**Kick-off: corded, tracked robotic pool cleaner**

A consumer pool-care brand wants a robot that cleans private pools unattended. It will sell under their name and be made under contract, 20,000 a year. It is a mid-priced product: cost matters, but returns for leaks would hurt more.

**What it must do**
- Clean the floor, walls and waterline of pools up to 12 x 6 m and 3 m deep, in a three-hour cycle.
- Travel at 15 m/min or more.
- Draw at least 12 m³/h through filters that are already loaded. Hold 2 litres of debris, and keep back grains of 150 µm and up.
- Sink by itself and settle the right way up.

**Given interfaces**
- A poolside supply of 24 V DC, 150 W.
- Its floating cable, 17 m long and 14 mm thick.

**Handling**
- At most 12 kg drained, without the floating cable.
- Stowed size within 540 x 510 mm and 380 mm high, over everything that stands out.
- Owners lift it out full of water (250 N), or haul it up by the cable (also 250 N). Both must be safe.
- Owners empty it without tools and without turning it over.
- Dealers change worn running parts with a screwdriver.

**Environment and safety**
- Chlorinated or salt water, and strong sun.
- Everything electrical inside the robot to IP68 at 3 m.
- A 12 mm test finger must not reach the running pump.

**The maker**
A plastics moulder with a hand assembly line, which buys in its motors. Its tools can have side slides, but no unscrewing or collapsing cores. Assembly is by hand, with power screwdrivers and a test tank.

---

**What the pool asks**

The floor is 72 m² and the walls are 36 x 3 = 108 m². Rollers 350 mm wide at 18 m/min sweep 6.3 m²/min, so one perfect pass takes 29 minutes. Three hours give about six passes, so the robot may overlap its lanes and needn't navigate exactly.

The hard cases are the two 250 N lifts, 30 kPa of water on the electrics, and climbing a wall.

X runs along the rollers, Y along the tracks.

**Moving and turning**

1. **One gearmotor drives both tracks.** A motor for each track would steer. But a second gearmotor, 98 mm long, would take the place of the control board in the sealed box and add 1.2 kg, another shaft seal and more switching. One motor turns one track, and the two roller tubes carry the torque to the other.

2. **The pump's jet changes the lane.** Five vanes in the outlet duct lean 22°. They push the robot sideways with an estimated 2 N, which shifts it wherever its rollers slip, as at the waterline. The price is that the lanes are irregular.

3. **Speed and pull.** The motor gives 74 rpm and 2.9 N m. A 14-tooth pulley and 18-tooth wheels give 74 x 14/18 = 58 rpm, and 100 mm rollers make that 18 m/min. The pull is 2.9 x 18/14 / 0.05 = 75 N. The robot weighs an estimated 5 N under water, and its rollers should slip at about half the rated current.

4. **Guide rollers do a tensioner's work.** The track pulls 2.9 / 0.029 = 100 N at the pulley but is stretched on to only about 25 N, so its slack side goes loose. Two guide rollers wrap it 163° round the pulley and stand 0.5 mm off its treads. Teeth 3.2 mm high can't climb out. The treads run about 8 mm above a flat floor, lower than the 10 mm inlet lips, so they meet a step's edge first.

**Dirt and water**

5. **Two slim baskets lift out from above.** A bag under the belly would mean turning the robot over. One basket would halve the mesh. Two have four windows of 249 x 150 mm, or 0.15 m², so 14 m³/h passes at 26 mm/s. Each holds about 257 x 28 x 170 mm = 1.2 litres. Rubber flaps keep the dirt in when the pump stops. The mesh is 100 µm.

6. **An axial pump stands in the middle.** The 64 mm impeller has 50 mm of pitch and turns at 2,800 rpm. Without slip it would move 0.00284 m² x 2.33 m/s = 24 m³/h. I expect about 18 with clean filters and 14 with full ones. At 18 m³/h the jet through the 67 mm duct gives 1000 x 0.005² / 0.00353 = 7 N, or about 9 N where vanes and grille narrow it. That presses the robot against a wall.

**Keeping the electrics dry**

7. **One sealed box lies across the body between the baskets.** Both motors and the board share one gasket. It is 3 mm thick in a 2.25 mm groove, a squeeze of 25%. Sixteen screws and ribs above the gasket keep the cover flat.

8. **The pump motor sits on aluminium.** It takes 96 W and gives 0.25 x 293 = 73 W, which leaves 23 W of heat in a closed plastic box. An anodised flange carries that heat to the pumped water. It also holds the shaft seal in line with the motor.

**The two 250 N lifts**

9. **Handle.** Each hub takes 125 N on a 30 mm acetal pivot. In about 4.9 mm of skirt that is 0.85 MPa. Four screws join skirt and chassis, at 63 N each. The handle is a welded, air-filled shell that floats upright, clear of the rollers.

10. **Cable.** Held by the top frame alone, the gland would bend a strip 95 mm wide, 2.8 mm thick and 314 mm long. Taken as flat, it would see about 130 MPa, far too much for ASA. So the gland screws into a tower on the motor box, and a crimped sleeve under it stops the cable. The pull is off centre, so the two nearer feet of the box take about 102 N each.

**Wiring**

Pump and traction draw 4 + 1.7 A, or 137 W of the 150 W. The board starts them one after the other. Its three plugs don't fit one another. Inside the hull the cable's core runs in a slack loop to a sealed plug.

**Making 20,000 a year**

- Outer shells: moulded ASA, for the sun. Chassis and duct: moulded ABS.
- Motor box, cover, motor plate, anchor, impeller and panel frames: PP-GF30, for stiffness. The anchor's M20 thread is tapped, because the tools can't unscrew.
- Pulleys, track wheels, guide rollers and pivots: acetal. Wheel bearings: HDPE.
- Tracks: TPU, moulded endless. Brush strips, bumpers and side inserts: TPE, soft enough for the studs of bumpers and inserts to strip from the tool.
- Baskets and their caps: moulded PP.
- Roller tubes: extruded PVC. A moulded bore 350 mm long, drawn from one end with 0.5° of draft, would grow by 3 mm a side, more than the 2.7 mm of wall under the brush grooves.
- Pump flange: turned. Drive pin: 316 hexagon bar. Gasket, mesh and thrust washers: die-cut. Float and climbing rings: sawn foam.
- Bought: motors, seals, O-ring, gland, plug, socket and 316 screws.

**Assembly**

1. Fit seal, gearmotor and board in the box, and the pump motor under its cover. Plug in the leads with the cover beside the box, then close it and test for leaks.
2. Add impeller, duct and cable anchor, and screw the unit into the chassis.
3. Screw on the skirt, then fit handle, baskets and float.
4. Draw the cable through gland, top frame and anchor, and wire its plug. Fit frame, cable stop, gland and grille.
5. Hang the rollers in the chassis forks. Add the drive pin, pulleys, guide rollers, tracks and bearings, then the side covers.

For service, four screws free each side cover, and with it the track and bearings.

**Check against the brief**

- Speed: 18 m/min at a full 24 V. For 15 m/min the motor needs about 20 V, so at 5.7 A the cable may have 4 / 5.7 = 0.7 ohm at most; its resistance must be asked of the buyer. The tracks have no cords and stretch under load, so their grip on the pulley at stall is to be tested.
- Coverage, walls and waterline: to be tested. The float leaves about 0.3 N m uneven, which skews the robot on a wall until the float is resized or moved.
- Flow: to be tested, 14 m³/h expected when loaded. Unsealed hull seams let in some water past the filters.
- Debris: volume met, about 2.4 litres. The mesh meets 150 µm, but a few per cent of the flow may slip past the panels' edges; to be tested.
- Sinking upright: to be tested.
- Supply: met at rated load, 137 W. Cable: 14 mm is the most that the gland takes, so the buyer must give its tolerance; a thicker one needs a larger gland.
- Mass: about 10 kg, to be weighed.
- Size: met, at most about 490 x 456 x 338 mm with the handle folded and the gland's spiral included.
- Both 250 N lifts: the pivot's 0.85 MPa is low beside ASA's yield of about 40 MPa. The handle's bending and weld, the screws' hold, the box cover under the tower and the sleeve's grip on the cable must be worked out, then tested.
- Emptying without tools: met, lids and basket caps unlatch by hand, and the baskets lift out upward.
- Dealer service: met for tracks, guide rollers and bearings. To be tested for brushes, because the barbs that free a track wheel lie under the foam rings, which may need holes there. Open for the impeller: the gland's 27 mm hexagon also holds the top over it, so the gland must turn by hand or the buyer must allow a spanner.
- Chlorine, salt and sun: to be tested, above all on the anodised pump flange.
- IP68 at 3 m: to be tested. The gasket loses squeeze with creep and heat.
- Test finger: met. Grille openings are at most 9.4 mm, and the guard vanes round the pump's inlet close to 8 mm.
- Blocked filters: the panels are sized for 5 kPa, and the pump may reach 7. Their ribs must be stiffened for that, or the board must slow the pump when its current tells full filters; then to be tested.
- Price: not costed.

design.py (build123d, millimetres) builds the pieces and their assembly, and ends with product, the parts list, where each made piece names the folder of its shop programs. Its other words: bodies: what moves as one, the first standing still; joins: how the copies of a body hold; joints: a tree, each at 0 in the pose drawn; after: joints that move first; holds_by: the pair that keeps a setting, or hand, or load; stops: copies that meet at the end of a range; couples: gears, screws, belts and cables; rolls: how it runs on the floor; cables: drawn only; order: each copy with the way it comes from, and how far; show: about six seconds of the product at work; comes_out: pulls right out; along: threaded on before the wire is fixed; limbs: a latch, tab or flap that bends as part of its piece; yearly: how many are made in a year; spec: the ratings, loads, sizes and flows of such a product; turn: leaves its place by turning; drives: what moves each axis. Part 1 of 3:

FILE: design.py
"""Corded, tracked robotic pool cleaner: one pump motor, one traction motor, two brush rollers, two filter cartridges."""
import functools
import math

from build123d import *


# General. X runs along the rollers, Y along the tracks.
wall = 2.8
draft = 0.5
screw_d, screw_pilot, screw_clear, screw_boss = 4.2, 3.3, 4.6, 8.4  # housing screws
small_d, small_pilot, small_clear, small_boss = 3.5, 2.8, 3.9, 7.4  # motor unit screws
stud_d, stud_hole, stud_barb, stud_tip = 3.4, 3.6, 4.4, 3  # barbed studs of the soft pieces

# Rollers
roller_y, roller_z, roller_d = 170, 50, 100
tube_d, tube_half, tube_keys = 56, 175, 6
key_w, key_h = 2.5, 3
brush_half, brush_base_d, fins, fin_t = 127, 61, 16, 2
fin_slits, slit_w, slit_depth = (22, 48, 74, 100), 1.5, 12
pin_d, pin_pitch, pins = 2.6, 9, 28
dovetail_foot, dovetail_neck, dovetail_play = 9, 7.4, 0.1  # each strip of a brush slides into a groove of the tube
fin_off, pin_off = 0.7, 1  # fin and pins stand so far in from their radii, on one foot
ring_w, ring_bore = tube_half - brush_half, 57  # the rings are stretched onto the tube, and keep the strips in

# Tracks and their wheels
track_x, track_w, track_pitch, track_t = 182, 20, 13, 3
tread_l, tread_h = 10, 3.5
track_grip = 1.2  # the track is drawn as moulded, so far inside its wheels; they stretch it by 1.5%, to about 25 N
tooth_root, tooth_tip, tooth_h, tooth_play = 5, 3.4, 3.2, 0.4
wheel_teeth, pulley_teeth, pulley_z = 18, 14, 85
rim_t, spigot_l, spigot_play = 2, 20, 0.5
barb_x, barb_hole, barb_grip, barb_arm_w = 158.5, 5, 0.8, 8  # two sprung tongues of each wheel snap into holes of the tube
flood_holes, flood_d, flood_r = 6, 8, 16  # the air leaves the rollers through the wheels
# The guide rollers wrap the track round six teeth of the pulley, and leave it 0.5 to lift in: its teeth can't ride out
guide_y, guide_z, guide_d, guide_stub_d = 50.5, pulley_z, 32, 14
axle_d, bearing_d, bearing_w, bearing_x = 15, 32, 9, 205.5
bearing_play, bearing_ribs, bearing_lead = 0.3, 6, 1.3
end_play = 1.1  # at each end of a roller; chassis, covers, bearings, wheels and tube stray by 1.2 in all
wheel_flange_x, collar_d = 180, 53.2
support_d, support_end = 30, 198  # the pulleys run on tubular supports
drive_af, drive_from, drive_l = 16, 153, 47  # hexagon drive pin
drive_end_d, drive_slot_w, drive_slot_l = 15.6, 8.1, 15.5

# Skirt and top frame: a quarter of the plan, and side profiles as (y, z)
skirt_z, skirt_lean_side, skirt_lean_end = 104, 0.015, 0.085
skirt_plan = [(176.8, 0), (176.8, 60), (176.6, 110), (174.5, 145), (163, 173), (137, 192), (100, 203.5), (50, 212), (0, 215)]
seam_arch = [(0, 250), (55, 244), (100, 228), (139, 206), (170, 188), (192, 178), (208, 173.5), (235, 170)]
top_arch = [(0, 260), (50, 255.5), (100, 242.5), (150, 222), (190, 204), (235, 184)]
bevel_slope, seam_gap, frame_end = 0.45, 0.15, 208.2
deck_z, strip_half = 231, 47.5
trough_side = [(95, deck_z), (120, 232.3), (138, 236.5), (149, 244), (153.5, 253), (155, 262), (157, 280)]
opening_x, opening_y, opening_r = 160, 112, 20
posts = [(138, 152, 190), (48, 180, 174)]  # x, y and height of the seats that join frame and skirt
hold_spots, hold_z, hold_boss_h = (128, 124), 200, 14  # four screws under the lids hold the whole top on the chassis
recess_x, recess_w, recess_l, recess_depth = 100, 30, 14, 12
recess_under, recess_wall = 4.7, 2.2  # a fingertip reaches under the lid's edge
grille_d, grille_z, grille_rings, grille_spokes = 72, 219, (5.5, 14.5, 24), 6
grille_neck_d, grille_lip_d, grille_barb, barb_span, barb_play = 70, 68.2, 0.75, 24, 0.25
gland_x, gland_boss_d, gland_boss_h = 66, 37, 5
gland_thread, gland_pitch, gland_stub, cable_d = 20, 1.5, 14, 14
gland_af, gland_hex_h, gland_split, spiral_d = 27, 23, 9, 25
spiral_from, spiral_pitch, gland_h = 29, 12.5, 102

# Lids
lid_plan = [(156.5, 40), (156, 80), (151.5, 112), (137, 138), (105, 153), (52, 158.5), (0, 159.5)]
lid_wall, lid_gap, lid_proud, lid_opens = 2.3, 1.1, 1.5, 80
hinge_x, hinge_y, hinge_z, hinge_d = 78, 174, 204, 5
hook_r, hook_w, hook_t = 24, 13, 3
hook_end, hook_heel, hook_rib_y, hook_rib_end = 232, 248, 106, 140
latch_w, latch_t, latch_grip = 16, 1.3, 0.7
ledge_w, ledge_t = 3, 2.2  # the pump draws the lids onto a ledge, so that its water comes through the filters
vent_y, vent_l = 63, 16  # gaps at the top of the ledge let the air out as the robot sinks

# Handle: x, y of its middle line, its height above the seam and its width
pivot_z, pad_x, pad_bevel, hub_x = 213, 177.3, 2.4, 211
hub_d, hub_face_d, hub_dish = 48, 44.5, 5
handle_path = [(198, 15, 14, 24), (198, 55, 14, 24), (198, 105, 15, 24), (197, 150, 21, 24), (195, 197, 32, 24), (182, 226, 37, 24),
               (151, 240, 38, 23), (100, 248, 39, 22), (50, 252, 39, 22), (0, 253, 39, 22)]
handle_seam = [(0, pivot_z), (24, 212.3), (52, 208.5), (96, 195), (140, 173), (180, 150), (215, 136), (245, 133), (280, 133)]
handle_under, handle_turns = 7, (-10.6, 210.4)
shoulders, under_shoulders = (0.2, 0.45), (0.3, 0.3)  # radii of the outer and the inner edge, as parts of the width
bulkhead_y = 31.5  # both shells are walled off here, short of the hubs
pivot_d, pivot_neck_d, pivot_flange_d, pivot_flange_x = 30, 27, 42, 171.6
hub_web, pivot_key_w, pivot_key_l = 3.2, 4, 8
washer_d, washer_bore, washer_t = 46, 30.6, 0.5
cap_r, cap_step_x, hub_bore_r = 20.8, 207.7, 19.8  # the dished faces are screwed-on caps
pivot_screws, button_stud = [(6.5, 6), (-6.5, 6)], (0, 8.5)

# Side covers: x of each section, its upper edge, the radius of its ends and its lower edge
cover_x, cover_bow, cover_roll, cover_rim_x = 227, 12000, 1700, 204.5
cover_sections = [
    (228, [(0, 169.5), (55, 162), (91, 144), (124, 121), (156, 97)], 27, [(0, 53), (75, 53), (100, 51), (130, 38)]),
    (203, [(0, 179), (56, 173), (92, 154), (128, 130), (162, 106)], 42, [(0, 20), (75, 20), (100, 19), (130, 14)]),
    (177.5, [(0, 180), (57, 174.5), (94, 156), (132, 134), (168, 114)], 54, [(0, 10), (75, 10), (100, 9), (130, 2)])]
hood_end_y, hood_tip_y = 152, 178
cover_holes, well_d, well_x, well_bevel = [(128, 112), (102, 59)], 9.4, 207, 0.9
dish_d, dish_depth = 40, 3
crescent = [(0, 166), (40, 164), (72, 155), (103, 139.8)]
crescent_z, crescent_studs = 137.5, [(-70, 145), (0, 151), (70, 145)]
strip_top, strip_bottom, strip_length, strip_studs = 70, 56, 136, [(-45, 63), (0, 63), (45, 63)]
insert_sunk, insert_proud, insert_bevel = 0.8, 1.7, 1
bumper_from, bumper_span, bumper_t = 54, 146, 1.6
bumper_ribs, bumper_rib_span, bumper_rib_h = 17, 112, (5, 9)  # the ribs are highest at the nose
bumper_x, bumper_face_x = (207.5, 223.5), 227.5
bumper_stud_r, bumper_seat_x = 32, 209

# Chassis
floor_z, tub_y, side_x = 16, 116, 180
side_top, wing_z, wing_gap = 120, 103.5, 0.3
# Ribs on each side wall reach up behind the skirt's lower edge, so that the pump's suction can't draw it off the wall
side_ribs, rib_x, rib_t, rib_fillet = (-30, 30), (150, 168), 1.4, 1
prong_h, prong_lead = 7, 2
inlet_l, inlet_w, inlet_lip_z = 170, 24, 10
drain_x, drain_y, drain_d = 119, 77, 52
fork_x, fork_y, fork_play = (176.5, 178.8), 176, 0.9  # forks hold the rollers against the tracks' pull until the side covers are on

# Filter cartridges: an open basket, two panels that the flow presses onto its window frames, and a latched cap
filter_y, filter_z, filter_l = 83, 30, 276
filter_w, filter_h, filter_wall = 49, 178, 2
collar_h, flute_w, flute_depth = 20, 20, 7  # a flute stiffens each end wall, and leaves a groove for a panel on either side
window_l, window_z = 249, (14, 164)
panel_l, panel_h, panel_z, panel_t = 268, 173, 4, 7
panel_border, panel_rib, panel_posts, panel_flange, mesh_t = 9, 4, 14, 1.5, 0.5
lug_w, lug_h, tab_w, tab_t, tab_bends = 7.5, 1.7, 15, 1.6, 5.5
cap_skirt, cap_play, cap_wedges, grip_l = 10, 0.15, (-100, -35, 35, 100), 70
flap_t, flap_studs = 1.5, [(x, 17.5) for x in (-75, -25, 25, 75)]
flap_root, flap_opens = 12, 50  # the pump's suction lifts the flaps; at rest they keep the dirt in
mouth_l, mouth_w, mouth_h, mouth_wall = inlet_l - 4.4, inlet_w - 4.4, 7, 1.2  # the mouth plugs into the chassis's inlet

# Sealed motor unit
box_x, box_y, box_z, box_top = 137.5, 37, 33, 140
box_wall, box_draft, flange_w, flange_t = 3.2, 0.7, 16, 4.2
gasket_in, gasket_w, gasket_t = 2.6, 3.2, 3  # soft nitrile sheet, 50 Shore A
groove_w, groove_depth = 5.2, 2.25
box_screws = [(x, y) for x in (-125, -75, -25, 25, 75, 125) for y in (-48.5, 48.5)] + [(x, y) for x in (-149, 149) for y in (-20, 20)]
box_feet = [(x, y) for x in (-105, 105) for y in (-24, 24)]
gear_x, gear_square, gear_holes, gear_length = 134, 60, 24, 98
gear_shaft_d, gear_flats, gear_shaft_end = 10, 8, 168
gear_pilot_d, gear_pilot_l, tongue_w, tongue_l = 16, 6.5, 10, 50.5
pump_z, pump_d, pump_length, pump_ears = 128, 63, 82, 27
pump_cap, pump_shaft_d, pump_tip_d, pump_flat = 6, 8, 6, 2.5
pump_pilot_d, pump_pilot_h, pump_seal_z = 24, 3, 131.5
pump_flange_d, pump_spigot_d, pump_spigot_h, pump_throat_d, flange_edge = 64, 47.8, 8, 12, 0.5
o_ring_d, o_ring_cord, o_groove_w, o_groove_depth, o_pad_h = 53, 3, 3.9, 2.2, 2
seal_w, seal_grip, pump_seal_d, gear_seal_d = 7, 0.3, 19, 22
gear_pad_x, gear_seat_x = 141, 139.5
impeller_z, impeller_d, impeller_hub_d, impeller_h = 168, 64, 22, 18
impeller_seat, blades, blade_span, blade_pitch = 13, 4, 76, 50
duct_z, duct_bore, guard_vanes, duct_feet = 163, 67, 22, [(x, y) for x in (-40, 40) for y in (-22, 22)]
duct_top, duct_socket_z = 223, 217.5  # the grille's lip dips into a socket, with room to spare above and below
jet_vanes, jet_angle, jet_pitch, jet_t, jet_z = 5, 22, 13, 1.8, (195, 217)  # slanted vanes turn the jet to the side
board_x, board_z, board_l, board_w = 86, 50, 90, 64
board_t, board_hole_x, board_hole_y = 1.6, 40.5, 27.5
# Place and pitch of three plugs that don't fit one another: Mini-Fit Jr, JST VH and Micro-Fit
board_plugs = {"supply": (-21, 25, 5.5), "pump": (-38, 10, 3.96), "traction": (-38, -10, 3)}
channel_y, channel_l, channel_h = -29.5, 60, 7  # the traction leads pass the pump motor behind this wall
desiccant_x, desiccant_l, desiccant_w = -70, 45, 34
socket_x, socket_h, plug_h, core_d = 112, 5, 44, 6
cover_ribs, cover_rib_h = (-115, -88, -61, 66, 90), 6
edge_rib_out, side_rib_l, end_rib_l = 3, 250, 56  # ribs over the gasket stiffen the cover; water drains at the corners
edge_rib_t, edge_rib_h = 2.2, 5.8  # low enough for the screwdriver's jaws

# The cable pulls on an anchor that stands on the motor unit
anchor_z, anchor_feet, anchor_l, anchor_w = 157, (11, 37), 32, 60
anchor_neck_d, anchor_neck_z, anchor_cored_d, anchor_arch = 26.4, 221, 17.6, (20, 46)
stop_d, stop_l = 17, 10

# The float lies high over the gearmotor, so that the robot sinks on its tracks; the 0.3 N m that it leaves uneven skew the robot on a wall
float_x, float_l, float_w, float_h = -104, 110, 104, 66
float_pegs, float_peg_d, float_peg_h = (-30, 30), 8, 26

# Worked out from the sizes above
wheel_r, pulley_r = (n * track_pitch / (2 * math.pi) for n in (wheel_teeth, pulley_teeth))
lid_z = box_top + box_wall
float_z = lid_z + cover_rib_h
gland_z = deck_z + gland_boss_h
across = Plane.YZ.location  # lays a piece's Z along the rollers
half_turn = Rot(0, 0, 180)


def four(x, y):
    return [(a * x, b * y) for a in (1, -1) for b in (1, -1)]


def two(x, y):
    return [(x, y), (-x, y)]


def polar(r, angle):
    return r * math.cos(math.radians(angle)), r * math.sin(math.radians(angle))


def slope(angle):
    return math.tan(math.radians(angle))


def peg(d, root, tip, taper=draft):
    """A round boss or core pin along Z, d across at its tip and wider at its root."""
    base = Plane((0, 0, root), x_dir=(1, 0, 0), z_dir=(0, 0, tip - root))
    if not taper:
        return Solid.make_cylinder(d / 2, abs(tip - root), base)
    return Solid.make_cone(d / 2 + abs(tip - root) * slope(taper), d / 2, abs(tip - root), base)


def pilot(d, mouth, floor):
    """A cored hole for a thread-forming screw, a tenth over d at its mouth."""
    return peg(d + 0.1 - 2 * abs(floor - mouth) * slope(draft), mouth, floor)


def tapered(corners, root, tip):
    """A polygon at root, drawn along Z to tip with draft."""
    return Solid.extrude_taper(Face(Wire.make_polygon([(x, y, root) for x, y in corners])), (0, 0, tip - root), draft)


def block(length, width, root, tip, radius=0, taper=draft):
    """A rib or pocket along Z, of that size at its tip and wider at its root."""
    grow = abs(tip - root) * slope(taper)
    face = Face.make_rect(length + 2 * grow, width + 2 * grow, Plane((0, 0, root), x_dir=(1, 0, 0), z_dir=(0, 0, tip - root)))
    if radius:
        face = face.fillet_2d(radius + grow, face.vertices())
    return Solid.extrude_taper(face, (0, 0, tip - root), taper) if taper else Solid.extrude(face, (0, 0, tip - root))


def put(shape, spots=((0, 0),), plane=Plane.XY):
    """Adds a feature at each spot of a plane."""
    add([plane.location * Pos(*spot) * shape for spot in spots])


def cut(shape, spots=((0, 0),), plane=Plane.XY):
    """Takes a feature away at each spot of a plane."""
    add([plane.location * Pos(*spot) * shape for spot in spots], mode=Mode.SUBTRACT)


def turned(profile, angle=360):
    """A solid of revolution about Z from (r, z) corners."""
    return Solid.revolve(Face(Wire.make_polygon([(r, 0, z) for r, z in profile])), angle, Axis.Z)


def prism(corners, plane, start, end):
    """A polygon on a plane, drawn out along the plane's normal."""
    return Solid.extrude(plane.offset(start) * Face(Wire.make_polygon(corners)), plane.z_dir * (end - start))


def stud(root, seat):
    """A barbed stud that points down from root and catches under seat."""
    return turned([(0, root), (stud_d / 2, root), (stud_d / 2, seat), (stud_barb / 2, seat), (stud_barb / 2, seat - 0.6), (1.1, seat - stud_tip),
                   (0, seat - stud_tip)])


def smooth(points, shift=0.0, tangents=None, count=25):
    """A spline through points in XY, moved to its right by shift."""
    line = Edge.make_spline([Vector(*p) for p in points], tangents)
    if not shift:
        return line
    steps = [k / (count - 1) for k in range(count)]
    return Edge.make_spline([line @ t + (line % t).cross(Vector(0, 0, 1)) * shift for t in steps], [line % 0, line % 1])


def mirrored(rows):
    return [(-a, b) for a, b in rows[:0:-1]] + list(rows)


def closed(line, *corners):
    """The face between a line and straight edges through the corners."""
    ends = [line @ 1, *(Vector(*c) for c in corners), line @ 0]
    return Face(Wire([*line.edges(), *(Edge.make_line(a, b) for a, b in zip(ends, ends[1:]))]))


@functools.cache
def samples(rows):
    line = smooth(mirrored(rows))
    return [line @ (0.5 + k / 400) for k in range(201)]


def height(rows, y):
    """The height of a side profile at y."""
    points = samples(tuple(rows))
    a, b = next((a, b) for a, b in zip(points, points[1:]) if b.X >= abs(y))
    return a.Y + (b.Y - a.Y) * (abs(y) - a.X) / (b.X - a.X)


def below(rows, inset=0.0):
    """All that lies under a side profile, from side to side."""
    line = smooth(mirrored(rows), inset, count=41)
    return Solid.extrude(Plane.YZ.offset(-300) * closed(line, ((line @ 1).X, 0), ((line @ 0).X, 0)), (600, 0, 0))


@functools.cache
def stations():
    """Points round the foot of the skirt, each with its outward normal and its lean."""
    quarter = smooth(skirt_plan, tangents=[(0, 1, 0), (-1, 0, 0)])
    rows = [(quarter @ (k / 14), (quarter % (k / 14)).cross(Vector(0, 0, 1))) for k in range(15)]
    flip = lambda part, x, y: [(Vector(p.X * x, p.Y * y), Vector(n.X * x, n.Y * y)) for p, n in part]
    rows = flip(rows[:0:-1], 1, -1) + rows[:-1]
    return [(p, n, skirt_lean_side + (skirt_lean_end - skirt_lean_side) * abs(n.Y) ** 1.3) for p, n in rows + flip(rows, -1, -1)]


def band(inset, z0, z1, faces=1):
    """A solid round the plan; inset(point, normal, lean, z) says how far it stands inside the foot of the skirt."""
    def ring(z):
        points = [p - n * inset(p, n, lean, z) + Vector(0, 0, z) for p, n, lean in stations()]
        count = len(points) // faces
        if faces == 1:
            return Wire([Edge.make_spline(points, periodic=True, parameters=list(range(count + 1)))])
        around = lambda k: points[k % len(points)]
        heading = lambda k: (8 * (around(k + 1) - around(k - 1)) - around(k + 2) + around(k - 2)) / 12
        return Wire([Edge.make_spline([around(k + i) for i in range(count + 1)], [heading(k), heading(k + count)], parameters=list(range(count + 1)),
                                      scale=False)
                     for k in range(0, len(points), count)])
    return Solid.make_loft([ring(z0), ring(z1)], ruled=True)


def skirt_body(inset=0.0, z0=skirt_z, z1=260):
    return band(lambda p, n, lean, z: inset + lean * (z - skirt_z), z0, z1)


def bevel_body(inset=0.0):
    """The sloping band of the top frame, which starts on the skirt at the seam."""
    def inward(p, n, lean, z):
        seam = skirt_z
        for _ in range(4):
            seam = height(seam_arch, p.Y - n.Y * lean * (seam - skirt_z))
        return lean * (seam - skirt_z) + bevel_slope * (z - seam) + inset * math.hypot(1, bevel_slope)
    return band(inward, 165, 266, 8)


def trough(inset=0.0):
    """The hollow that runs from end to end between the raised sides."""
    side = smooth(trough_side, inset, [(1, 0, 0), (0.11, 1, 0)], count=15)
    other = side.mirror(Plane.YZ)
    face = Face(Wire([Edge.make_line(other @ 0, side @ 0), side, Edge.make_line(side @ 1, other @ 1), other]))
    return Solid.extrude(Plane.XZ.offset(-240) * face, (0, -480, 0))


def top_skin(inset=0.0):
    """All that lies under the top surface of frame and lids."""
    return below(top_arch, inset) - trough(inset)


def lid_outline(grow, lean):
    """The plan of a lid, grown all round, and leaning out by lean for each mm of height."""
    def outline(z):
        more = grow + lean * (z - deck_z)
        return Pos(0, 0, z) * closed(smooth(lid_plan + [(-x, y) for x, y in lid_plan[-2::-1]], more + 0.01, count=41)).outer_wire()
    edge = strip_half + lid_gap - grow
    front = prism([(edge - lean * (z - deck_z), z) for z in (190, 280)] + [(200, 280), (200, 190)], Plane.YZ, -200, 200)
    return Solid.make_loft([outline(200), outline(270)], ruled=True) & front


def under_lid(depth=0.0):
    """All that lies so far under the lids."""
    return Pos(0, 0, lid_proud) * top_skin(lid_wall + depth)


def recess(grow, top, floor, radius):
    """A finger recess, grown all round; it runs on under the lid's edge."""
    start, end = strip_half + 1 - recess_l - grow, strip_half + recess_under + min(grow, recess_wall)
    one = Pos(0, (start + end) / 2) * block(recess_w - 2 + 2 * grow, end - start, top, floor, radius, 4)
    return [turn * Pos(x, 0) * one for turn in (Pos(), half_turn) for x in (recess_x, -recess_x)]


def seats():
    return [(spot, z) for x, y, z in posts for spot in four(x, y)]


def holds():
    return [(spot, hold_z) for spot in four(*hold_spots)]


def pad_outline(x, grow=0.0):
    """The outline of the raised pad behind a handle hub, on a plane along X."""
    r, foot = hub_d / 2 + 2 + grow, 176 - grow
    arch = Edge.make_three_point_arc((r, pivot_z), (0, pivot_z + r), (-r, pivot_z))
    return Pos(0, 0, x) * closed(arch, (-r, foot), (r, foot)).outer_wire()


lid_under = deck_z + lid_proud - lid_wall
sides = [Plane.YZ, Plane.YZ.rotated((0, 0, 180))]


def make_skirt():
    with BuildPart() as skirt:
        add(skirt_body() & below(seam_arch))
        cut(skirt_body(wall, skirt_z - 1, 262) & below(seam_arch, wall))
        cut(block(2 * opening_x, 2 * opening_y, 270, 150, opening_r, 0))
        for spot, z in seats() + holds():  # sunk seats for the frame's bosses and for the heads of the skirt's screws
            put(peg(screw_boss + 2 * wall + 2, z + 25, z - wall, 1.5) & Pos(-spot[0], -spot[1]) * below(seam_arch, 1), [spot])
            cut(peg(screw_boss + 2, z + 25, z, 1.5) + peg(screw_clear, z - 5, z + 1, 0), [spot])
        cut(block(hook_t + 2.4, 62, 230, 170, 1, 0), four(hinge_x, hinge_y - 25))  # the lids' hooks swing here
        for x, y in four(hinge_x + 4, hinge_y):  # keepers under the hinge pins
            put(Pos(x, y) * block(2, 14, 175, hinge_z - hinge_d / 2 - 0.15) - below(seam_arch, 1))
        for side in sides:
            put(Solid.make_loft([pad_outline(173.8, pad_bevel + 1.1), pad_outline(pad_x)], ruled=True), plane=side)
            cut(peg(pivot_d + 0.4, 180, 165, 0), [(0, pivot_z)], side)
    return skirt.part


def make_top_frame():
    under = deck_z - wall
    with BuildPart() as frame:
        add(bevel_body() & top_skin())
        add(block(400, 2 * frame_end, 160, 270, 0, 0), mode=Mode.INTERSECT)  # a narrow land for the gate
        cut(bevel_body(wall) & top_skin(wall))
        cut(below(seam_arch, -seam_gap) - block(2 * opening_x, 2 * opening_y, 270, 150, 0, 0))
        recess_floor, opening = deck_z - recess_depth, lid_outline(lid_gap, slope(1))
        cut(opening + half_turn * opening)
        ledge = (lid_outline(lid_gap + ledge_t, slope(1)) - lid_outline(-ledge_w, slope(1))) & (under_lid(0.1) - under_lid(0.1 + ledge_t))
        ledge -= [Pos(*spot) * block(hook_t + 2.4, 40, 190, 250, 0, 0) for spot in two(hinge_x, hinge_y - 15)]
        ledge -= [Pos(*spot) * block(20, vent_l, 220, 270, 0, 0) for spot in two(lid_plan[0][0], vent_y)]
        add([ledge, half_turn * ledge])
        add(recess(wall, lid_under, recess_floor - wall, 5))  # the lids' catches snap under these
        add(recess(0, deck_z + 3, recess_floor, 3), mode=Mode.SUBTRACT)
        inside = top_skin(1)
        for spot, z in seats():
            put(Pos(*spot) * peg(screw_boss, 240, z) & inside)
            cut(Pos(*spot) * pilot(screw_pilot, z - 1, height(top_arch, spot[1]) - 4))
        for x, y in four(hinge_x + 3.6, hinge_y):  # forks for the hinge pins
            put(Pos(x, y) * block(2.6, 11, 220, hinge_z - 1) & inside)
            cut(peg(hinge_d + 0.3, x - 2, x + 2, 0), [(y, hinge_z)], Plane.YZ)
            cut(block(4, hinge_d + 0.3, hinge_z - 4, hinge_z, 0, 0), [(x, y)])
        put(turned([(grille_d / 2, under + 1), (grille_d / 2 + 3.5, under + 1), (grille_d / 2 + 3.5, deck_z), (grille_d / 2 + 1.2, deck_z + 1.5),
                    (grille_d / 2, deck_z + 1.5)]))
        cut(peg(grille_d + 0.3, deck_z + 3, deck_z) + peg(grille_neck_d + 0.3, under - 1, deck_z + 1, 0))  # the grille's rim rests on the step
        top, r = gland_z, gland_boss_d / 2
        put(turned([(0, under + 1), (r + 2, under + 1), (r + 2, deck_z), (r + 0.4, deck_z + 1.5), (r, top - 1), (r - 1, top), (0, top)]),
            [(gland_x, 0)])
        cut(turned([(0, under - 1), (16.4, under - 1), (16, top - wall), (0, top - wall)]) + peg(gland_thread + 2, under, top + 1, 0), [(gland_x, 0)])
    return frame.part


catch_y, catch_z = strip_half + recess_under + recess_wall, deck_z - recess_depth - wall  # the edge that a catch snaps under
latch_y, latch_root_y = catch_y + 0.2, catch_y + 1.2


def between_hooks():
    """The room between the hooks of a lid, which widens downward."""
    return Pos(0, hinge_y) * block(2 * hinge_x - hook_t, 160, 160, 235)


def hook_outline():
    """A gooseneck round the frame's edge, about the hinge; its arm stops the open lid, and it runs out as a rib."""
    outer, eye = hook_r + hook_w, hinge_d / 2 + 0.7
    arm = Pos(hinge_y, hinge_z) * Rot(0, 0, hook_end)
    at = lambda r, angle: Vector(hinge_y, hinge_z) + Vector(*polar(r, angle))
    elbow, shoulder = at(hook_r, hook_end - math.degrees(math.asin(hinge_d / 2 / hook_r))), (arm * Pos(0, -hinge_d / 2)).position
    with BuildSketch() as hook:
        with BuildLine():
            ThreePointArc(at(hook_r, 135), at(hook_r, 180), elbow)
            Polyline(elbow, shoulder, (arm * Pos(0, hinge_d / 2)).position, at(outer, hook_heel))
            ThreePointArc(at(outer, hook_heel), at(outer, 210), at(outer, 175))
            Polyline(at(outer, 175), (hook_rib_y, deck_z), (hook_rib_y, deck_z + 5), (hinge_y - hook_r, deck_z + 5), at(hook_r, 135))
        make_face()
        with Locations((hinge_y, hinge_z)):
            Circle(eye)
    return hook.face()


def make_lid():
    lift, hook = Pos(0, 0, lid_proud), hook_outline()
    with BuildPart() as lid:
        add(lid_outline(0, -slope(1)) & lift * top_skin())
        cut(under_lid())
        for way in (1, -1):
            arm = Solid.extrude(Plane.YZ.offset(way * hinge_x - hook_t / 2) * hook, (hook_t, 0, 0))
            rib_draft = Pos(way * (hinge_x + hook_t / 2 + 5), hook_rib_end - 20) * block(10, 40, 160, 235)
            put((arm & lift * top_skin(1)) - between_hooks() - rib_draft)
            put(peg(hinge_d, way * hinge_x, way * (hinge_x + 6), 0), [(hinge_y, hinge_z)], Plane.YZ)
        # Catches with a 45 degree ramp, which a pull of about 10 N on each opens
        barb, root, tip = catch_y - latch_grip, lid_under + 1.3, catch_z - 4.5
        latch = [(latch_root_y, root), (latch_y, catch_z + 0.05), (barb, catch_z - latch_grip - 0.15), (barb, catch_z - latch_grip - 0.7),
                 (latch_y + 0.3, tip), (latch_y + latch_t, tip), (latch_y + latch_t + 0.1, catch_z), (latch_root_y + latch_t + 0.2, root)]
        put(prism(latch, Plane.YZ, -latch_w / 2, latch_w / 2), two(recess_x, 0))
    return lid.part


def make_grille():
    r, neck, lip, top = grille_d / 2, grille_neck_d / 2, grille_lip_d / 2, deck_z + 2.5
    catch, heel = deck_z - wall - barb_play, duct_top + 1.2
    with BuildPart() as grille:
        put(turned([(r - 3.1, grille_z), (lip - 0.6, grille_z), (lip - 0.05, grille_z + 1), (lip, heel), (neck - 0.1, heel + 0.5), (neck, deck_z),
                    (r, deck_z), (r - 0.05, top - 0.8), (r - 0.9, top), (r - 3.3, top)]))
        for ring in grille_rings:
            put(turned([(ring - 0.8, top - 6), (ring + 0.8, top - 6), (ring + 1, top), (ring - 1, top)]))
        for count, start, end in ((grille_spokes, grille_rings[1], r - 1.5), (grille_spokes // 2, grille_rings[0], grille_rings[1])):
            spoke = prism([(-0.8, top - 6), (0.8, top - 6), (1, top), (-1, top)], Plane.YZ, start, end)
            add([Rot(0, 0, 90 + 360 * k / count + 60 * (count < grille_spokes)) * spoke for k in range(count)])
        barb = turned([(lip, heel + 0.6), (neck - 0.2, heel + 0.6), (neck + grille_barb, catch - 0.5), (neck + grille_barb, catch),
                       (lip, catch)], barb_span)
        add([Rot(0, 0, angle - barb_span / 2) * barb for angle in (0, 180)])
    return grille.part


def handle_sections(shape, skip=0):
    """Sections along the handle; shape(width, height) gives runs of points across and above the seam."""
    rows = handle_path + [(-x, *rest) for x, *rest in handle_path[-2::-1]]
    middle = smooth([row[:2] for row in rows], tangents=[(0, 1, 0), (0, -1, 0)])
    sizes = smooth([(k * 40, *row[2:]) for k, row in enumerate(rows)])
    marks = [middle.param_at_point(Vector(*row[:2])) for row in rows]
    wires = []
    for k in range(41):
        t = skip + (1 - 2 * skip) * k / 40
        p, out = middle @ t, (middle % t).cross(Vector(0, 0, 1))
        i = min(max(sum(mark <= t for mark in marks) - 1, 0), len(rows) - 2)
        _, high, wide = sizes @ ((i + (t - marks[i]) / (marks[i + 1] - marks[i])) / (len(rows) - 1))
        place = lambda u, v: (q := p + out * u) + Vector(0, 0, height(handle_seam, q.Y) + v)
        runs = [[place(*point) for point in run] for run in shape(wide, high)]
        edges = [Edge.make_spline(run, parameters=list(range(len(run)))) for run in runs]
        edges += [Edge.make_line(a[-1], b[0]) for a, b in zip(runs, runs[1:] + runs[:1])]
        wires.append(Wire(edges))
    return wires


def arch(wide, high, foot=0.0):
    """An inverted U with drafted flanks and round shoulders, from its outer foot to its inner one."""
    a, lean, up = wide / 2, (0.05 if abs(high) > 9 else 0.02) * abs(high), math.copysign(1, high)

    def half(part):
        r = min(part * wide, 0.8 * abs(high))
        flank = [(a - lean * k * 0.9, foot + (high - up * r - foot) * k) for k in (0, 0.4, 0.7, 0.89)] if abs(high) > 9 else [(a, foot)]
        return flank + [(a - lean - r + r * math.cos(t), high - up * r + up * r * math.sin(t)) for t in (0.15, 0.6, 1.05, 1.45)]
    outer, inner = (half(part) for part in (shoulders if high > 0 else under_shoulders))
    return outer + [((outer[-1][0] - inner[-1][0]) / 2, high)] + [(-u, v) for u, v in inner[::-1]]


def handle_shell(rise):
    """A shell that stands rise(height) over the seam. A bulkhead shuts each end of its channel, and is welded with the seam."""
    up = math.copysign(1, rise(1))
    channel = Solid.make_loft(handle_sections(lambda wide, high: [arch(wide - 2 * wall, rise(high) - up * wall, -up)], -0.002))
    bulkheads = [Pos(*spot) * block(2 * handle_path[0][3], wall - 0.4, pivot_z + 16 * up, pivot_z - 6 * up)
                 for spot in two(handle_path[0][0], bulkhead_y)]
    return Solid.make_loft(handle_sections(lambda wide, high: [arch(wide, rise(high))])) - (channel - bulkheads)


def hub_body(inset=0.0, start=pad_x + washer_t):
    """A handle hub along Z, with its dished face."""
    r0, r1, floor = hub_d / 2 - inset, hub_face_d / 2 - inset, hub_x - hub_dish - inset
    root, rim = start - bool(inset), hub_x - inset
    dished = Edge.make_tangent_arc((8, 0, floor), (1, 0, 0), (hub_face_d / 2 - 2 - 0.4 * inset, 0, rim))
    corners = [(r1 - 0.8, 0, rim), (r1, 0, rim - 0.8)] if not inset else [(r1 + 0.2, 0, rim - 0.6)]
    return Solid.revolve(closed(dished, *corners, (r0, 0, root), (0, 0, root), (0, 0, floor)), 360, Axis.Z)


hubs = [side.location * Pos(0, pivot_z) for side in sides]
hub_seat_x = hub_x - hub_dish - wall
hub_root_x = pad_x + washer_t
pivot_tip_r = pivot_neck_d / 2 - (hub_seat_x - hub_root_x) * slope(0.6)


def hub_bore(grow=0.0, root=hub_root_x + hub_web):
    """The bore of a hub, with the step for its cap."""
    return turned([(0, root), (hub_bore_r - 0.25 + grow, root), (hub_bore_r + grow, cap_step_x), (cap_r + 0.1 + grow, cap_step_x),
                   (cap_r + 0.14 + grow, hub_x + 1), (0, hub_x + 1)])


def hub_eye():
    """The hole and keyway in a hub's inner web, which carries the load straight into the pivot."""
    eye = peg(pivot_neck_d + 0.2, hub_root_x + hub_web + 1, pad_x - 1)
    return eye + Pos(0, -pivot_neck_d / 2) * block(pivot_key_w + 0.3, 3.4, hub_root_x + hub_web + 1, pad_x - 1)


def make_handle():
    lean = hub_d * slope(draft)
    heel = prism([(pivot_z, pad_x + washer_t), (pivot_z + hub_d, pad_x + washer_t + lean), (pivot_z + hub_d, 170), (pivot_z - hub_d, 170),
                  (pivot_z - hub_d, pad_x + washer_t + lean)], Plane.ZX, -30, 30)
    with BuildPart() as handle:
        add(handle_shell(lambda high: high))
        for hub, turn in zip(hubs, (Pos(), half_turn)):
            x = math.copysign(handle_path[0][0], hub.z_axis.direction.X)
            put(Solid.make_loft(handle_sections(lambda wide, high: [arch(wide - wall, high - wall / 2, 0.8)], 0.002))
                & Pos(x, hub_bore_r - 0.6) * block(30, 10, pivot_z + 16, pivot_z, 0, 1))  # fills the corner between hub and arm
            put(hub * Rot(0, 0, -90) * hub_body(0, pad_x) - turn * heel)
            cut(block(13, 6, pivot_z - 10, pivot_z + 9.6, 1), [(x + math.copysign(1.5, x), hub_bore_r + 5)])  # cored out
            cut(hub * Rot(0, 0, -90) * hub_bore() + hub * hub_eye())
    return handle.part


def make_hub_cap():
    with BuildPart() as cap:
        put(hub_body() - hub_body(wall))
        add(turned([(0, 190), (hub_bore_r - 0.6, 190), (hub_bore_r - 0.6, cap_step_x), (cap_r, cap_step_x), (cap_r - 0.04, hub_x + 1), (0, hub_x + 1)]),
            mode=Mode.INTERSECT)
        # Socket for the pivot
        put(turned([(pivot_tip_r + r, hub_seat_x + z) for r, z in ((0.08, 2.6), (2.2, 3.6), (2, -9), (0.7, -9), (0.2, -8))]))
        cut(peg(small_boss, hub_x, hub_x - hub_dish) + peg(small_clear, hub_x, hub_seat_x - 1, 0), pivot_screws)
        cut(peg(stud_hole, hub_x, hub_seat_x - 0.5, 0), [button_stud])
    return cap.part


def make_handle_underside():
    with BuildPart() as under:
        add(handle_shell(lambda high: -handle_under))
        for hub in hubs:
            cut(hub * peg(hub_face_d + 0.1, pad_x, hub_x + 0.5, 3))
    return under.part


def make_hub_insert():
    r, floor = hub_face_d / 2 - 2.6, hub_x - hub_dish
    with BuildSketch(Plane.XY.offset(floor)) as lens:
        Circle(r)
        with Locations((0, 35)):
            Circle(38, mode=Mode.INTERSECT)
    dome = Solid.revolve(closed(Edge.make_tangent_arc((0, 0, hub_x + 2.6), (1, 0, 0), (r + 1, 0, hub_x + 1)), (r + 1, 0, floor - 1),
                                (0, 0, floor - 1)), 360, Axis.Z)
    with BuildPart() as insert:
        extrude(lens.sketch, amount=10, taper=1)
        add(dome, mode=Mode.INTERSECT)
        cut(hub_body())
        cut(peg(small_boss + 0.4, floor - 1, floor + 4), pivot_screws)  # it hides the pivot's screws
        put(stud(floor + 2, hub_seat_x - 0.1), [button_stud])
    return insert.part


def make_handle_pivot():
    """It turns freely in the skirt. The cap's screws clamp the hub between the cap and its shoulder."""
    r, neck, tip, flange = pivot_d / 2, pivot_neck_d / 2, pivot_tip_r, pivot_flange_d / 2
    with BuildPart() as pivot:
        put(turned([(0, hub_seat_x), (tip - 0.8, hub_seat_x), (tip, hub_seat_x - 0.8), (neck, hub_root_x), (r - 0.06, hub_root_x), (r, pivot_flange_x),
                    (flange, pivot_flange_x), (flange, pivot_flange_x - wall), (r - wall + 0.2, pivot_flange_x - wall),
                    (r - wall + 0.1, hub_root_x - 3), (neck - wall + 0.1, hub_root_x - 1), (tip - wall + 0.1, hub_seat_x - wall),
                    (0, hub_seat_x - wall)]))
        put(block(pivot_key_w - 0.2, 2.4, hub_root_x - 1, hub_root_x + pivot_key_l), [(0, -neck)])
        put(peg(small_boss - 0.2, hub_seat_x - 1, hub_seat_x - 13), pivot_screws)
        cut(pilot(small_pilot, hub_seat_x + 1, hub_seat_x - 14), pivot_screws)
        cut(peg(stud_barb + 1, hub_seat_x + 1, hub_seat_x - wall - 0.5, 0), [button_stud])
    return pivot.part


def make_thrust_washer():
    """It keeps a hub from rubbing on the skirt."""
    with BuildPart() as washer:
        with BuildSketch():
            Circle(washer_d / 2)
            Circle(washer_bore / 2, mode=Mode.SUBTRACT)
        extrude(amount=washer_t)
    return washer.part


def cover_outline(x, upper, radius, lower, inset):
    """One section of a side cover. Its bevels are steeper below than above, so that an even wall needs a larger inset there."""
    radius -= 1.2 * inset
    ends = [(Vector(roller_y, roller_z) + Vector(*polar(radius, angle)), Vector(*polar(1, angle - 90))) for angle in (52, -104)]
    edges = []
    for rows, (end, way), shift, sign in ((upper, ends[0], 1.07 * inset, 1), (lower, ends[1], -1.6 * inset, -1)):
        guide = smooth(mirrored(rows))
        moved = [Vector(*p) + guide.tangent_at(Vector(*p)).cross(Vector(0, 0, 1)) * shift for p in mirrored(rows)]
        way = way * sign
        edges.append(Edge.make_spline([Vector(-end.X, end.Y), *moved, end], [Vector(way.X, -way.Y) * 36, way * 36],
                                      parameters=[0, 1, 2, 3, *(4.5 + 1.5 * k for k in range(len(moved) - 6)),
                                                  *(1.5 * len(moved) - 4.5 + k for k in range(4))], scale=False))
    nose = Edge.make_three_point_arc(ends[0][0], (roller_y + radius, roller_z), ends[1][0])
    return Pos(0, 0, x) * Wire([edges[0], nose, edges[1], nose.mirror(Plane.YZ)])


def cover_face(inset=0.0):
    """All that lies behind the gently crowned face of a side cover."""
    point = lambda y: (0, y, cover_x - cover_roll + math.sqrt((cover_roll - inset) ** 2 - y ** 2))
    face = closed(Edge.make_three_point_arc(point(2), point(100), point(210)), (0, 210, 150), (0, 2, 150))
    axis = Axis((0, 0, cover_x - cover_bow), (0, 1, 0))
    return Solid.revolve(face.rotate(axis, -1.5), 3, axis)


def face_x(y, z):
    return cover_x - y ** 2 / (2 * cover_bow) - z ** 2 / (2 * cover_roll)


def cover_body(inset=0.0):
    return Solid.make_loft([cover_outline(*section, inset) for section in cover_sections], ruled=True) & cover_face(inset)


def cover_trim(more=0.0):
    """What is left open behind a side cover: only the hood reaches in over the track."""
    hood_x, rim = cover_sections[-1][0] + 0.1 + more, cover_rim_x + more
    end = [(hood_tip_y, rim), (hood_end_y + 4, hood_x + 4), (hood_end_y, hood_x + 1.2), (hood_end_y - 6, hood_x)]
    plan = [(-260, 150), (260, 150), (260, rim), *end, *((-y, x) for y, x in end[::-1]), (-260, rim)]
    return prism(plan, Plane.XZ, -220, 40) + Pos(0, 20) * block(520, 120, 150, rim, 0, 0)


def dish(inset=0.0):
    """The ball that dishes a side cover over a roller's axis."""
    r = (dish_d ** 2 / 4 + dish_depth ** 2) / (2 * dish_depth)
    return Pos(0, 0, face_x(roller_y, roller_z) - dish_depth + r) * Rot(0, 90, 0) * Rot(90, 0, 0) * Solid.make_sphere(r + inset)


def crescent_outline(grow=0.0):
    top = smooth(mirrored(crescent), -grow)
    return closed(top, ((top @ 1).X, crescent_z - grow), ((top @ 0).X, crescent_z - grow))


def strip_outline(grow=0.0):
    a, top, bottom = strip_length / 2 + grow, strip_top + grow, strip_bottom - grow
    end = Edge.make_tangent_arc((a - 21, bottom), (1, 0), (a, top - 1.5))
    corners = [(a, top - 1.5), (a, top), (-a, top), (-a, top - 1.5)]
    return Face(Wire([end, *Wire.make_polygon(corners, close=False).edges(), end.mirror(Plane.YZ),
                      Edge.make_line((21 - a, bottom), (a - 21, bottom))]))


def raised(face):
    return Solid.extrude(Pos(0, 0, 210) * face, (0, 0, 25))


def bumper_studs():
    return [polar(bumper_stud_r, angle) for angle in (-bumper_span / 3, 0, bumper_span / 3)]


bumper_places = [Pos(roller_y, roller_z) * Rot(0, 0, bumper_from - bumper_span / 2),
                 Pos(-roller_y, roller_z) * Rot(0, 0, 180 - bumper_from + bumper_span / 2)]
bumper_holes = [tuple((place * Pos(*spot)).position)[:2] for place in bumper_places for spot in bumper_studs()]
cover_screws = [spot for hole in cover_holes for spot in two(*hole)]
roller_ends = two(roller_y, roller_z)


def make_side_cover():
    with BuildPart() as cover:
        add(cover_body())
        cut(cover_body(wall))
        cut(cover_trim())
        mid = lambda spot: face_x(*spot) - wall / 2
        r, seat, back = bearing_d / 2, bearing_x + bearing_w, face_x(roller_y, roller_z) - dish_depth - wall
        put(turned([(0, back), (r - 1.8, back + 1.5), (r - 1.6, seat), (r - 0.04, seat), (r - 0.04, seat - 6), (r + bearing_lead, bearing_x),
                    (r + wall - 0.2, bearing_x),
                    (r + wall, mid(roller_ends[0])), (0, mid(roller_ends[0]))]), roller_ends)  # bearing seats behind the dishes
        cut(dish(), roller_ends)
        for spot in cover_screws:
            put(peg(well_d + 4, mid(spot), well_x - wall), [spot])
        cut(peg(well_d, 230, well_x) + peg(screw_clear, 200, 210, 0), cover_screws)
        for spot in cover_screws:
            cut(peg(well_d, face_x(*spot) + 1, face_x(*spot) - well_bevel - 0.2, 45), [spot])
        # Tubes keep pulley and guide rollers on
        for spot, bore, end in [((0, pulley_z), 20, 1.5)] + [(spot, guide_stub_d - 0.5, 1) for spot in two(guide_y, guide_z)]:
            end += track_x + track_w
            put(peg(bore + 3.6, mid(spot), end) - peg(bore - 0.4, end - 1, 228), [spot])
        flank = turned([(0, 205), (nose_r(205) - 1.5, 205), (nose_r(222.5) - 1.5, 222.5), (0, 222.5)])
        for place in bumper_places:  # seats for the bumpers' studs
            add([place * (Pos(*spot) * peg(stud_hole + 3.2, 225, bumper_seat_x) & flank) for spot in bumper_studs()])
        cut(peg(stud_hole - 0.1, 230, 205), bumper_holes)
        for outline in (crescent_outline(0.2), strip_outline(0.2)):
            cut(raised(outline) - cover_face(insert_sunk))
        cut(peg(stud_hole, 230, 212, 0), crescent_studs + strip_studs)
    return cover.part


def make_insert(outline, studs):
    with BuildPart() as insert:
        add(raised(outline) & cover_face(-insert_proud))
        cut(cover_face(insert_sunk))
        chamfer(max(insert.faces(), key=lambda face: face.area * face.normal_at().Z).edges(), insert_bevel)
        for y, z in studs:
            put(stud(face_x(y, z), face_x(y, z) - wall - 0.25), [(y, z)])
    return insert.part


def make_upper_insert():
    return make_insert(crescent_outline(), crescent_studs)


def make_lower_insert():
    return make_insert(strip_outline(), strip_studs)


def nose_r(x):
    """The radius of a side cover's rounded end at x."""
    (x0, _, r0, _), (x1, _, r1, _) = cover_sections[:2]
    return r1 + (r0 - r1) * (x - x1) / (x0 - x1)

def make_bumper():
    low, high = bumper_x
    r0, r1 = nose_r(low), nose_r(high)
    with BuildPart() as bumper:
        pad = [(r0, low), (r0 + bumper_t, low), (r0 + bumper_t - 0.1, low + 1.2), (r1 + 3.4, bumper_face_x - 1.6), (r1 + 2, bumper_face_x - 0.6),
               (r1 + 0.2, bumper_face_x - 0.6), (r1, high)]
        add(Rot(0, 0, -bumper_span / 2) * turned(pad, bumper_span))
        for k in range(bumper_ribs):
            part = k / (bumper_ribs - 1)
            knee = r1 + bumper_rib_h[0] + (bumper_rib_h[1] - bumper_rib_h[0]) * math.sin(math.pi * part)
            rib = [(r0 + 0.6, low + 0.5), (r0 + bumper_t + 0.4, low + 0.5), (knee, bumper_face_x - 1), (r1 + 1, bumper_face_x), (r1 + 1, high)]
            add(Rot(0, 0, bumper_rib_span * (part - 0.5)) * prism(rib, Plane.XZ, -0.8, 0.8))
        flank = turned([(0, 200), (nose_r(200) + 0.8, 200), (nose_r(226) + 0.8, 226), (0, 226)])
        for spot in bumper_studs():
            put(Pos(*spot) * stud(224, bumper_seat_x - 0.1) & flank)
    return bumper.part


def dovetail(grow=0.0):
    """The foot of a brush strip, or its groove in the tube, on the Y axis."""
    low, high = tube_d / 2 - grow, brush_base_d / 2 - 0.2
    a, b = dovetail_foot / 2 + 1.4 * grow, dovetail_neck / 2 + grow
    return [(-a, low), (a, low), (b, high), *([(b, high + 1), (-b, high + 1)] if grow else []), (-b, high)]


def make_roller_tube():
    with BuildPart() as tube:
        with BuildSketch():
            Circle(brush_base_d / 2)
            with PolarLocations(0, fins):
                Polygon(*dovetail(dovetail_play), align=None, mode=Mode.SUBTRACT)
            Circle(tube_d / 2 - wall, mode=Mode.SUBTRACT)
            with PolarLocations(tube_d / 2 - wall - key_h / 2 + 0.5, tube_keys):
                Rectangle(key_h + 1, key_w)
        extrude(amount=tube_half, both=True)
        cut(peg(barb_hole, -roller_d, roller_d, 0), [(0, barb_x), (0, -barb_x)], Plane.XZ)
    return tube.part


foot_turn, fin_turn = Rot(0, 0, 90 / fins), Rot(0, 0, 180 / fins) * Pos(fin_off, 0)


def make_brush():
    """A row of pins, which stand in the mould's line of draw along Y, and a slit fin beside them."""
    base, tip = brush_base_d / 2, roller_d / 2
    fin = prism([(-fin_t / 2 - 0.35, base - 1), (fin_t / 2 + 0.35, base - 1), (fin_t / 2, tip - 0.03), (-fin_t / 2, tip - 0.03)], Plane.XY,
                1 - brush_half, brush_half - 1)
    slits = [Plane.ZX.location * Pos(way * z, 0) * block(slit_w, 6, tip + 1, tip - slit_depth) for z in fin_slits for way in (1, -1)]
    with BuildPart() as brush:
        put(foot_turn * prism(dovetail(), Plane.XY, -brush_half, brush_half))
        put(fin_turn * (fin - slits))
        put(peg(pin_d, base - 1, tip - 0.5, 1), [((k - (pins - 1) / 2) * pin_pitch, -pin_off) for k in range(pins)], Plane.ZX)
    return brush.part


def make_climbing_ring():
    with BuildPart() as ring:
        with BuildSketch():
            Circle(roller_d / 2)
            Circle(ring_bore / 2, mode=Mode.SUBTRACT)
        extrude(amount=ring_w)
    return ring.part


def toothed(teeth, start, end):
    """The rim of a wheel for the track, with a groove on its X axis."""
    r, lean = teeth * track_pitch / (2 * math.pi) - track_t / 2, (end - start) * slope(draft)
    a, b, deep = tooth_root / 2 + tooth_play + 0.3 + lean, tooth_tip / 2 + tooth_play + lean, tooth_h + tooth_play
    groove = tapered([(r - deep - lean, -b), (r + 0.8, -a), (r + 0.8, a), (r - deep - lean, b)], end + 1, start)
    return peg(2 * (r - lean), start, end) - [Rot(0, 0, 360 * k / teeth) * groove for k in range(teeth)]


def tooth_cores(teeth, hub_r, mouth, floor):
    """The hollow between a wheel's hub and its rim, which reaches into each tooth."""
    r = teeth * track_pitch / (2 * math.pi) - track_t / 2
    inner = r - tooth_h - tooth_play - rim_t
    finger = tapered([(inner - 1, -1.2), (r - rim_t, -1.1), (r - rim_t, 1.1), (inner - 1, 1.2)], mouth, floor)
    lean = abs(floor - mouth) * slope(1)
    ring = turned([(hub_r, mouth), (inner, mouth), (inner - lean, floor), (hub_r + lean, floor)])
    return ring + [Rot(0, 0, 360 * (k + 0.5) / teeth) * finger for k in range(teeth)]


def make_track_wheel():
    """Its spigot snaps into the roller tube and drives it by six keys; its barbs are pressed in through their holes to free it."""
    rim, spigot, web, end = wheel_r - track_t / 2, tube_d / 2 - wall - spigot_play / 2, track_x + track_w - wall, bearing_x + bearing_w - 0.3
    start, flange, axle, shoulder = tube_half - spigot_l, track_x - 0.5, axle_d / 2, bearing_x - end_play
    with BuildPart() as wheel:
        put(toothed(wheel_teeth, flange, track_x + track_w))
        put(turned([(0, wheel_flange_x), (rim + 2, wheel_flange_x), (rim + 2, flange - 0.4), (rim, flange), (0, flange)]))
        put(turned([(0, start), (spigot - 0.9, start), (spigot - 0.18, start + 1), (spigot, tube_half), (collar_d / 2 - 0.06, tube_half),
                    (collar_d / 2, flange - 1), (0, flange - 1)]))
        cut(turned([(spigot - 2, start - 1), (spigot - 2.3, flange - 1), (spigot - 2.7, web), (0, web), (0, start - 1)]))
        cut(tooth_cores(wheel_teeth, spigot - 0.2, web + 4, flange + 0.5))
        put(turned([(0, web + 1), (axle + 2.2, web + 1), (axle + 2, shoulder), (axle, shoulder), (axle - 0.08, end - 1), (axle - 0.8, end),
                    (0, end)]))
        cut(turned([(0, web - 1), (axle - 1, web - 1), (axle - 1.3, bearing_x - 2), (axle - 2.3, bearing_x - 1), (axle - 2.5, end - wall),
                    (0, end - wall)]))
        key = Pos(spigot - 2, 0) * block(6, key_w + spigot_play, start - 1, tube_half)
        cut(Compound([Rot(0, 0, 360 * k / tube_keys) * key for k in range(tube_keys)]))
        cut(block(1.6, tube_d, start - 1, tube_half - 0.5), two(barb_arm_w / 2 + 0.8, 0))
        root, tip = spigot - 0.6, tube_d / 2 - wall + barb_grip
        barb = Plane.ZX.location * Pos(barb_x, 0) * peg(barb_hole - 0.4, root, tip)
        lead_in = prism([(root, barb_x - 3), (tip, barb_x + 1), (tip, barb_x + 3), (root, barb_x + 3)], Plane.YZ, -barb_hole, barb_hole)
        add([turn * (barb & lead_in) for turn in (Pos(), half_turn)])
        cut(peg(flood_d, web - 1, web + 4, 0), [polar(flood_r, 360 * k / flood_holes) for k in range(flood_holes)])
    return wheel.part


def make_wheel_bearing():
    """A plain bearing that runs wet. It lies loose in the side cover's seat, and its closed face takes the wheel's thrust."""
    bore, r = (axle_d + bearing_play) / 2, (bearing_d - bearing_play) / 2
    rib = Pos((bore + r) / 2, 0) * block(r - bore - 2, 1.6, 1, bearing_w - 1)
    with BuildPart() as bearing:
        put(turned([(bore + 0.5, 0), (r, 0), (r - 0.08, bearing_w - 0.6), (r - 0.7, bearing_w), (r - 2, bearing_w), (r - 2.2, 2.2), (bore + 2.3, 2.2),
                    (bore + 2.1, bearing_w), (bore, bearing_w), (bore + 0.08, 0.5)]))
        add([Rot(0, 0, 360 * k / bearing_ribs) * rib for k in range(bearing_ribs)])
    return bearing.part


def hexagon_corners(af):
    return [polar(af / math.sqrt(3), 60 * k) for k in range(6)]


def hexagon(af, start, end):
    return prism(hexagon_corners(af), Plane.XY, start, end)


def make_pulley():
    start, end, bore = track_x - 1.5, track_x + track_w + 1, support_d / 2 + 0.15
    floor, lean = end - wall, (end - wall - start + 1) * slope(draft)
    with BuildPart() as pulley:
        put(toothed(pulley_teeth, start, end))
        cut(tooth_cores(pulley_teeth, bore + 2.6, start - 1, floor))
        cut(turned([(drive_af / 2 + 3.4, start - 1), (bore + 0.8, start - 1), (bore + 0.8, start), (bore + lean, start + 1), (bore - 0.02, floor),
                    (drive_af / 2 + 3.7, floor)]))
        cut(tapered(hexagon_corners(drive_af + 0.2 + 2 * lean), start - 1, floor))
        cut(peg(drive_af, start - 1, start + 1.5, 45))
    return pulley.part


def make_guide_roller():
    start, end, r, bore = track_x - 1.5, track_x + track_w + 0.5, guide_d / 2, guide_stub_d / 2 + 0.15
    lean = (end - start) * slope(draft)
    with BuildPart() as roller:
        put(turned([(bore + 0.8, start), (bore + wall, start), (bore + wall + 0.3, end - wall), (r - wall - 0.3, end - wall), (r - wall, start),
                    (r, start), (r - lean, end - 0.6), (r - 0.8, end),
                    (bore, end), (bore + lean, start + 0.6)]))
    return roller.part


def make_drive_pin():
    r = drive_end_d / 2
    with BuildPart() as pin:
        put(hexagon(drive_af, 0, drive_l))
        add(turned([(0, 0), (r, 0), (r + 2, 2), (r + 2, drive_l - 2), (r, drive_l), (0, drive_l)]), mode=Mode.INTERSECT)
        cut(block(2 * drive_af, drive_slot_w, -1, drive_slot_l, 0, 0))  # takes the two flats of the gearmotor's shaft
    return pin.part


guide_r = guide_d / 2 + track_t / 2 + tread_h


@functools.cache
def track_path(grip):
    """The arcs of the pitch line, clockwise from the top of the pulley: (centre, signed radius, start heading, angle turned); straights join them."""
    wheels = [((0, pulley_z), pulley_r), ((guide_y, guide_z), -guide_r), ((roller_y, roller_z), wheel_r), ((-roller_y, roller_z), wheel_r),
              ((-guide_y, guide_z), -guide_r)]
    wheels = [(centre, r - math.copysign(grip, r)) for centre, r in wheels]
    headings = []
    for (a, ra), (b, rb) in zip(wheels, wheels[1:] + wheels[:1]):
        line = Vector(*b) - Vector(*a)
        headings.append(math.atan2(line.Y, line.X) + math.asin((rb - ra) / line.length))
    arcs = []
    for (centre, r), start, end in zip(wheels + wheels[:1], [0] + headings, headings + [0]):
        arcs.append((Vector(*centre), r, start, (start - end) * math.copysign(1, r) % math.tau))
    return arcs


def on_arc(arc, part, out=0.0):
    centre, r, start, turn = arc
    heading = start - math.copysign(turn * part, r)
    return centre + Vector(-math.sin(heading), math.cos(heading)) * (r + out), heading


def track_runs(grip=track_grip):
    """Length, arc and following arc of each run; a straight has both arcs."""
    arcs, runs = track_path(grip), []
    for arc, following in zip(arcs, arcs[1:] + [None]):
        runs.append((abs(arc[1]) * arc[3], arc, None))
        if following:
            runs.append(((on_arc(following, 0)[0] - on_arc(arc, 1)[0]).length, arc, following))
    return runs


def track_teeth():
    """Place and heading of each tooth, and the arc that it lies on."""
    runs = track_runs()
    length = sum(run[0] for run in runs)
    count, teeth = round(sum(run[0] for run in track_runs(0)) / track_pitch), []  # stretched, they have the pitch of the wheels
    for k in range(count):
        s = k * length / count
        for run, arc, following in runs:
            if s <= run:
                break
            s -= run
        point, heading = on_arc(arc, 1 if following else s / run)
        teeth.append((point + Vector(math.cos(heading), math.sin(heading)) * s * bool(following), math.degrees(heading), None if following else arc))
    return teeth


def track_loop(out):
    straight = lambda arc, following: Edge.make_line(on_arc(arc, 1, out)[0], on_arc(following, 0, out)[0])
    bend = lambda arc: Edge.make_three_point_arc(*(on_arc(arc, part, out)[0] for part in (0, 0.5, 1)))
    return Wire([straight(arc, following) if following else bend(arc) for _, arc, following in track_runs()])


def make_track():
    t = track_t / 2
    tooth = Face(Wire.make_polygon([(-tooth_tip / 2, -t - tooth_h), (tooth_tip / 2, -t - tooth_h), (tooth_root / 2 + 0.2, -t + 0.8),
                                    (-tooth_root / 2 - 0.2, -t + 0.8)]))
    tread = Face(Wire.make_polygon([(-tread_l / 2, 0.4), (tread_l / 2, 0.4), (tread_l / 2, t + tread_h - 1), (tread_l / 2 - 0.8, t + tread_h),
                                    (0.8 - tread_l / 2, t + tread_h), (-tread_l / 2, t + tread_h - 1)]))
    places = [Pos(point) * Rot(0, 0, heading) for point, heading, _ in track_teeth()]
    with BuildPart() as track:
        with BuildSketch(Plane.XY.offset(track_x)):
            add(Face(track_loop(t), [track_loop(-t)]))
            add([place * tooth for place in places] + [place * tread for place in places])
        extrude(amount=track_w, dir=(0, 0, 1))
    return track.part


def roller_phase(y):
    """How far a roller is turned about X, so that its wheels' grooves meet the track's teeth."""
    teeth = [heading for _, heading, arc in track_teeth() if arc and abs(arc[0].X - y) < 1]
    return (teeth[len(teeth) // 2] + 90) % (360 / wheel_teeth)


def make_spiral_gland():
    r, hex_r = spiral_d / 2, gland_af / math.sqrt(3)
    turns = 5
    section = Wire.make_polygon([(5, 0, 0), (r + 2, 0, 0), (r + 2, 0, 5.6), (5, 0, 5.6)])
    groove = Solid.make_loft([Rot(0, 0, 30 * k) * Pos(0, 0, spiral_from + spiral_pitch * k / 12 - 3) * section for k in range(13)])
    with BuildPart() as gland:
        put(turned([(cable_d / 2 + 0.2, -gland_stub), (gland_thread / 2, -gland_stub), (gland_thread / 2, 0), (r + 1, 0),
                    (r + 1, spiral_from), (r - 1, gland_h), (cable_d / 2 + 0.2, gland_h)]))
        for k in range(turns):
            cut(Pos(0, 0, k * spiral_pitch) * Rot(0, 0, 200) * groove)
        put((hexagon(gland_af, 0, gland_hex_h)
             & turned([(0, 0), (hex_r + 1, 0), (hex_r + 1, gland_hex_h - 3), (r, gland_hex_h), (0, gland_hex_h)])) - peg(spiral_d - 2, -1, 40, 0))
        # The gap between its body and its cap nut
        cut(turned([(r + 0.2, gland_split - 0.3), (hex_r + 1, gland_split - 1.2), (hex_r + 1, gland_split + 1.2), (r + 0.2, gland_split + 0.3)]))
    return gland.part


def tub_section(inset, top):
    """The chassis between the rollers, seen along X."""
    foot, lean = tub_y - inset - (wing_z - floor_z) * slope(1), (top - floor_z - inset) * slope(1)
    face = Face(Wire.make_polygon([(-foot, floor_z + inset), (foot, floor_z + inset), (foot + lean, top), (-foot - lean, top)]))
    return face.fillet_2d(13 - inset, face.vertices().sort_by(Axis.Y)[:2])


def tub(inset, top, half):
    return Solid.extrude(Plane.YZ.offset(-half) * tub_section(inset, top), (2 * half, 0, 0))


def between_sides(inset=0.0):
    """The room between the side walls, which widens upward."""
    x = lambda z: side_x - wall + inset - (side_top - z) * slope(draft)
    return prism([(-x(0), 0), (x(0), 0), (x(200), 200), (-x(200), 200)], Plane.XZ, -250, 250)


inlets = [(0, filter_y), (0, -filter_y)]
drains = [(drain_x, drain_y), (-drain_x, -drain_y)]
drain_holes = [polar(14, 45 + 90 * k) for k in range(4)]
pulley_hole_d = support_d - 2 * wall - 0.4


def between_forks():
    """The room between the forks, which widens downward."""
    x = lambda z: fork_x[0] + (wing_z - z) * slope(draft)
    return prism([(-x(0), 0), (x(0), 0), (x(200), 200), (-x(200), 200)], Plane.XZ, -250, 250)


def fork():
    """An arm of the side wall, with a notch that opens outward and clears the collar of a track wheel."""
    r, root, prong = collar_d / 2 + fork_play, tub_y - 2.4, 6
    with BuildSketch() as plate:
        Polygon((root, roller_z - r + prong), (roller_y - r, roller_z - r - prong), (fork_y, roller_z - r - prong), (fork_y, roller_z + r + prong),
                (tub_y, wing_z - 0.5), (root + 1, wing_z - 0.5), align=None)
        with Locations((roller_y + r, roller_z)):
            SlotCenterToCenter(2 * r, 2 * r, mode=Mode.SUBTRACT)
    return Solid.extrude(Pos(0, 0, fork_x[0] - 1) * plate.face(), (0, 0, fork_x[1] - fork_x[0] + 1))


def skirt_rib():
    """A rib inside a side wall. Its prong stands behind the skirt as the wings do, and has a lead-in for it."""
    foot, top, root = floor_z + wall - 1, wing_z + prong_h, side_x - wall / 2
    back = skirt_plan[0][0] - wall - wing_gap
    corners = [(rib_x[0], foot), (root, foot), (root, wing_z), (back, wing_z),
               (back - prong_h / 2 * skirt_lean_side, top - prong_h / 2), (back - prong_lead, top), (rib_x[1], top)]
    return prism(corners, Plane.XZ, -wall, wall) & block(2 * side_x, rib_t, foot, top)
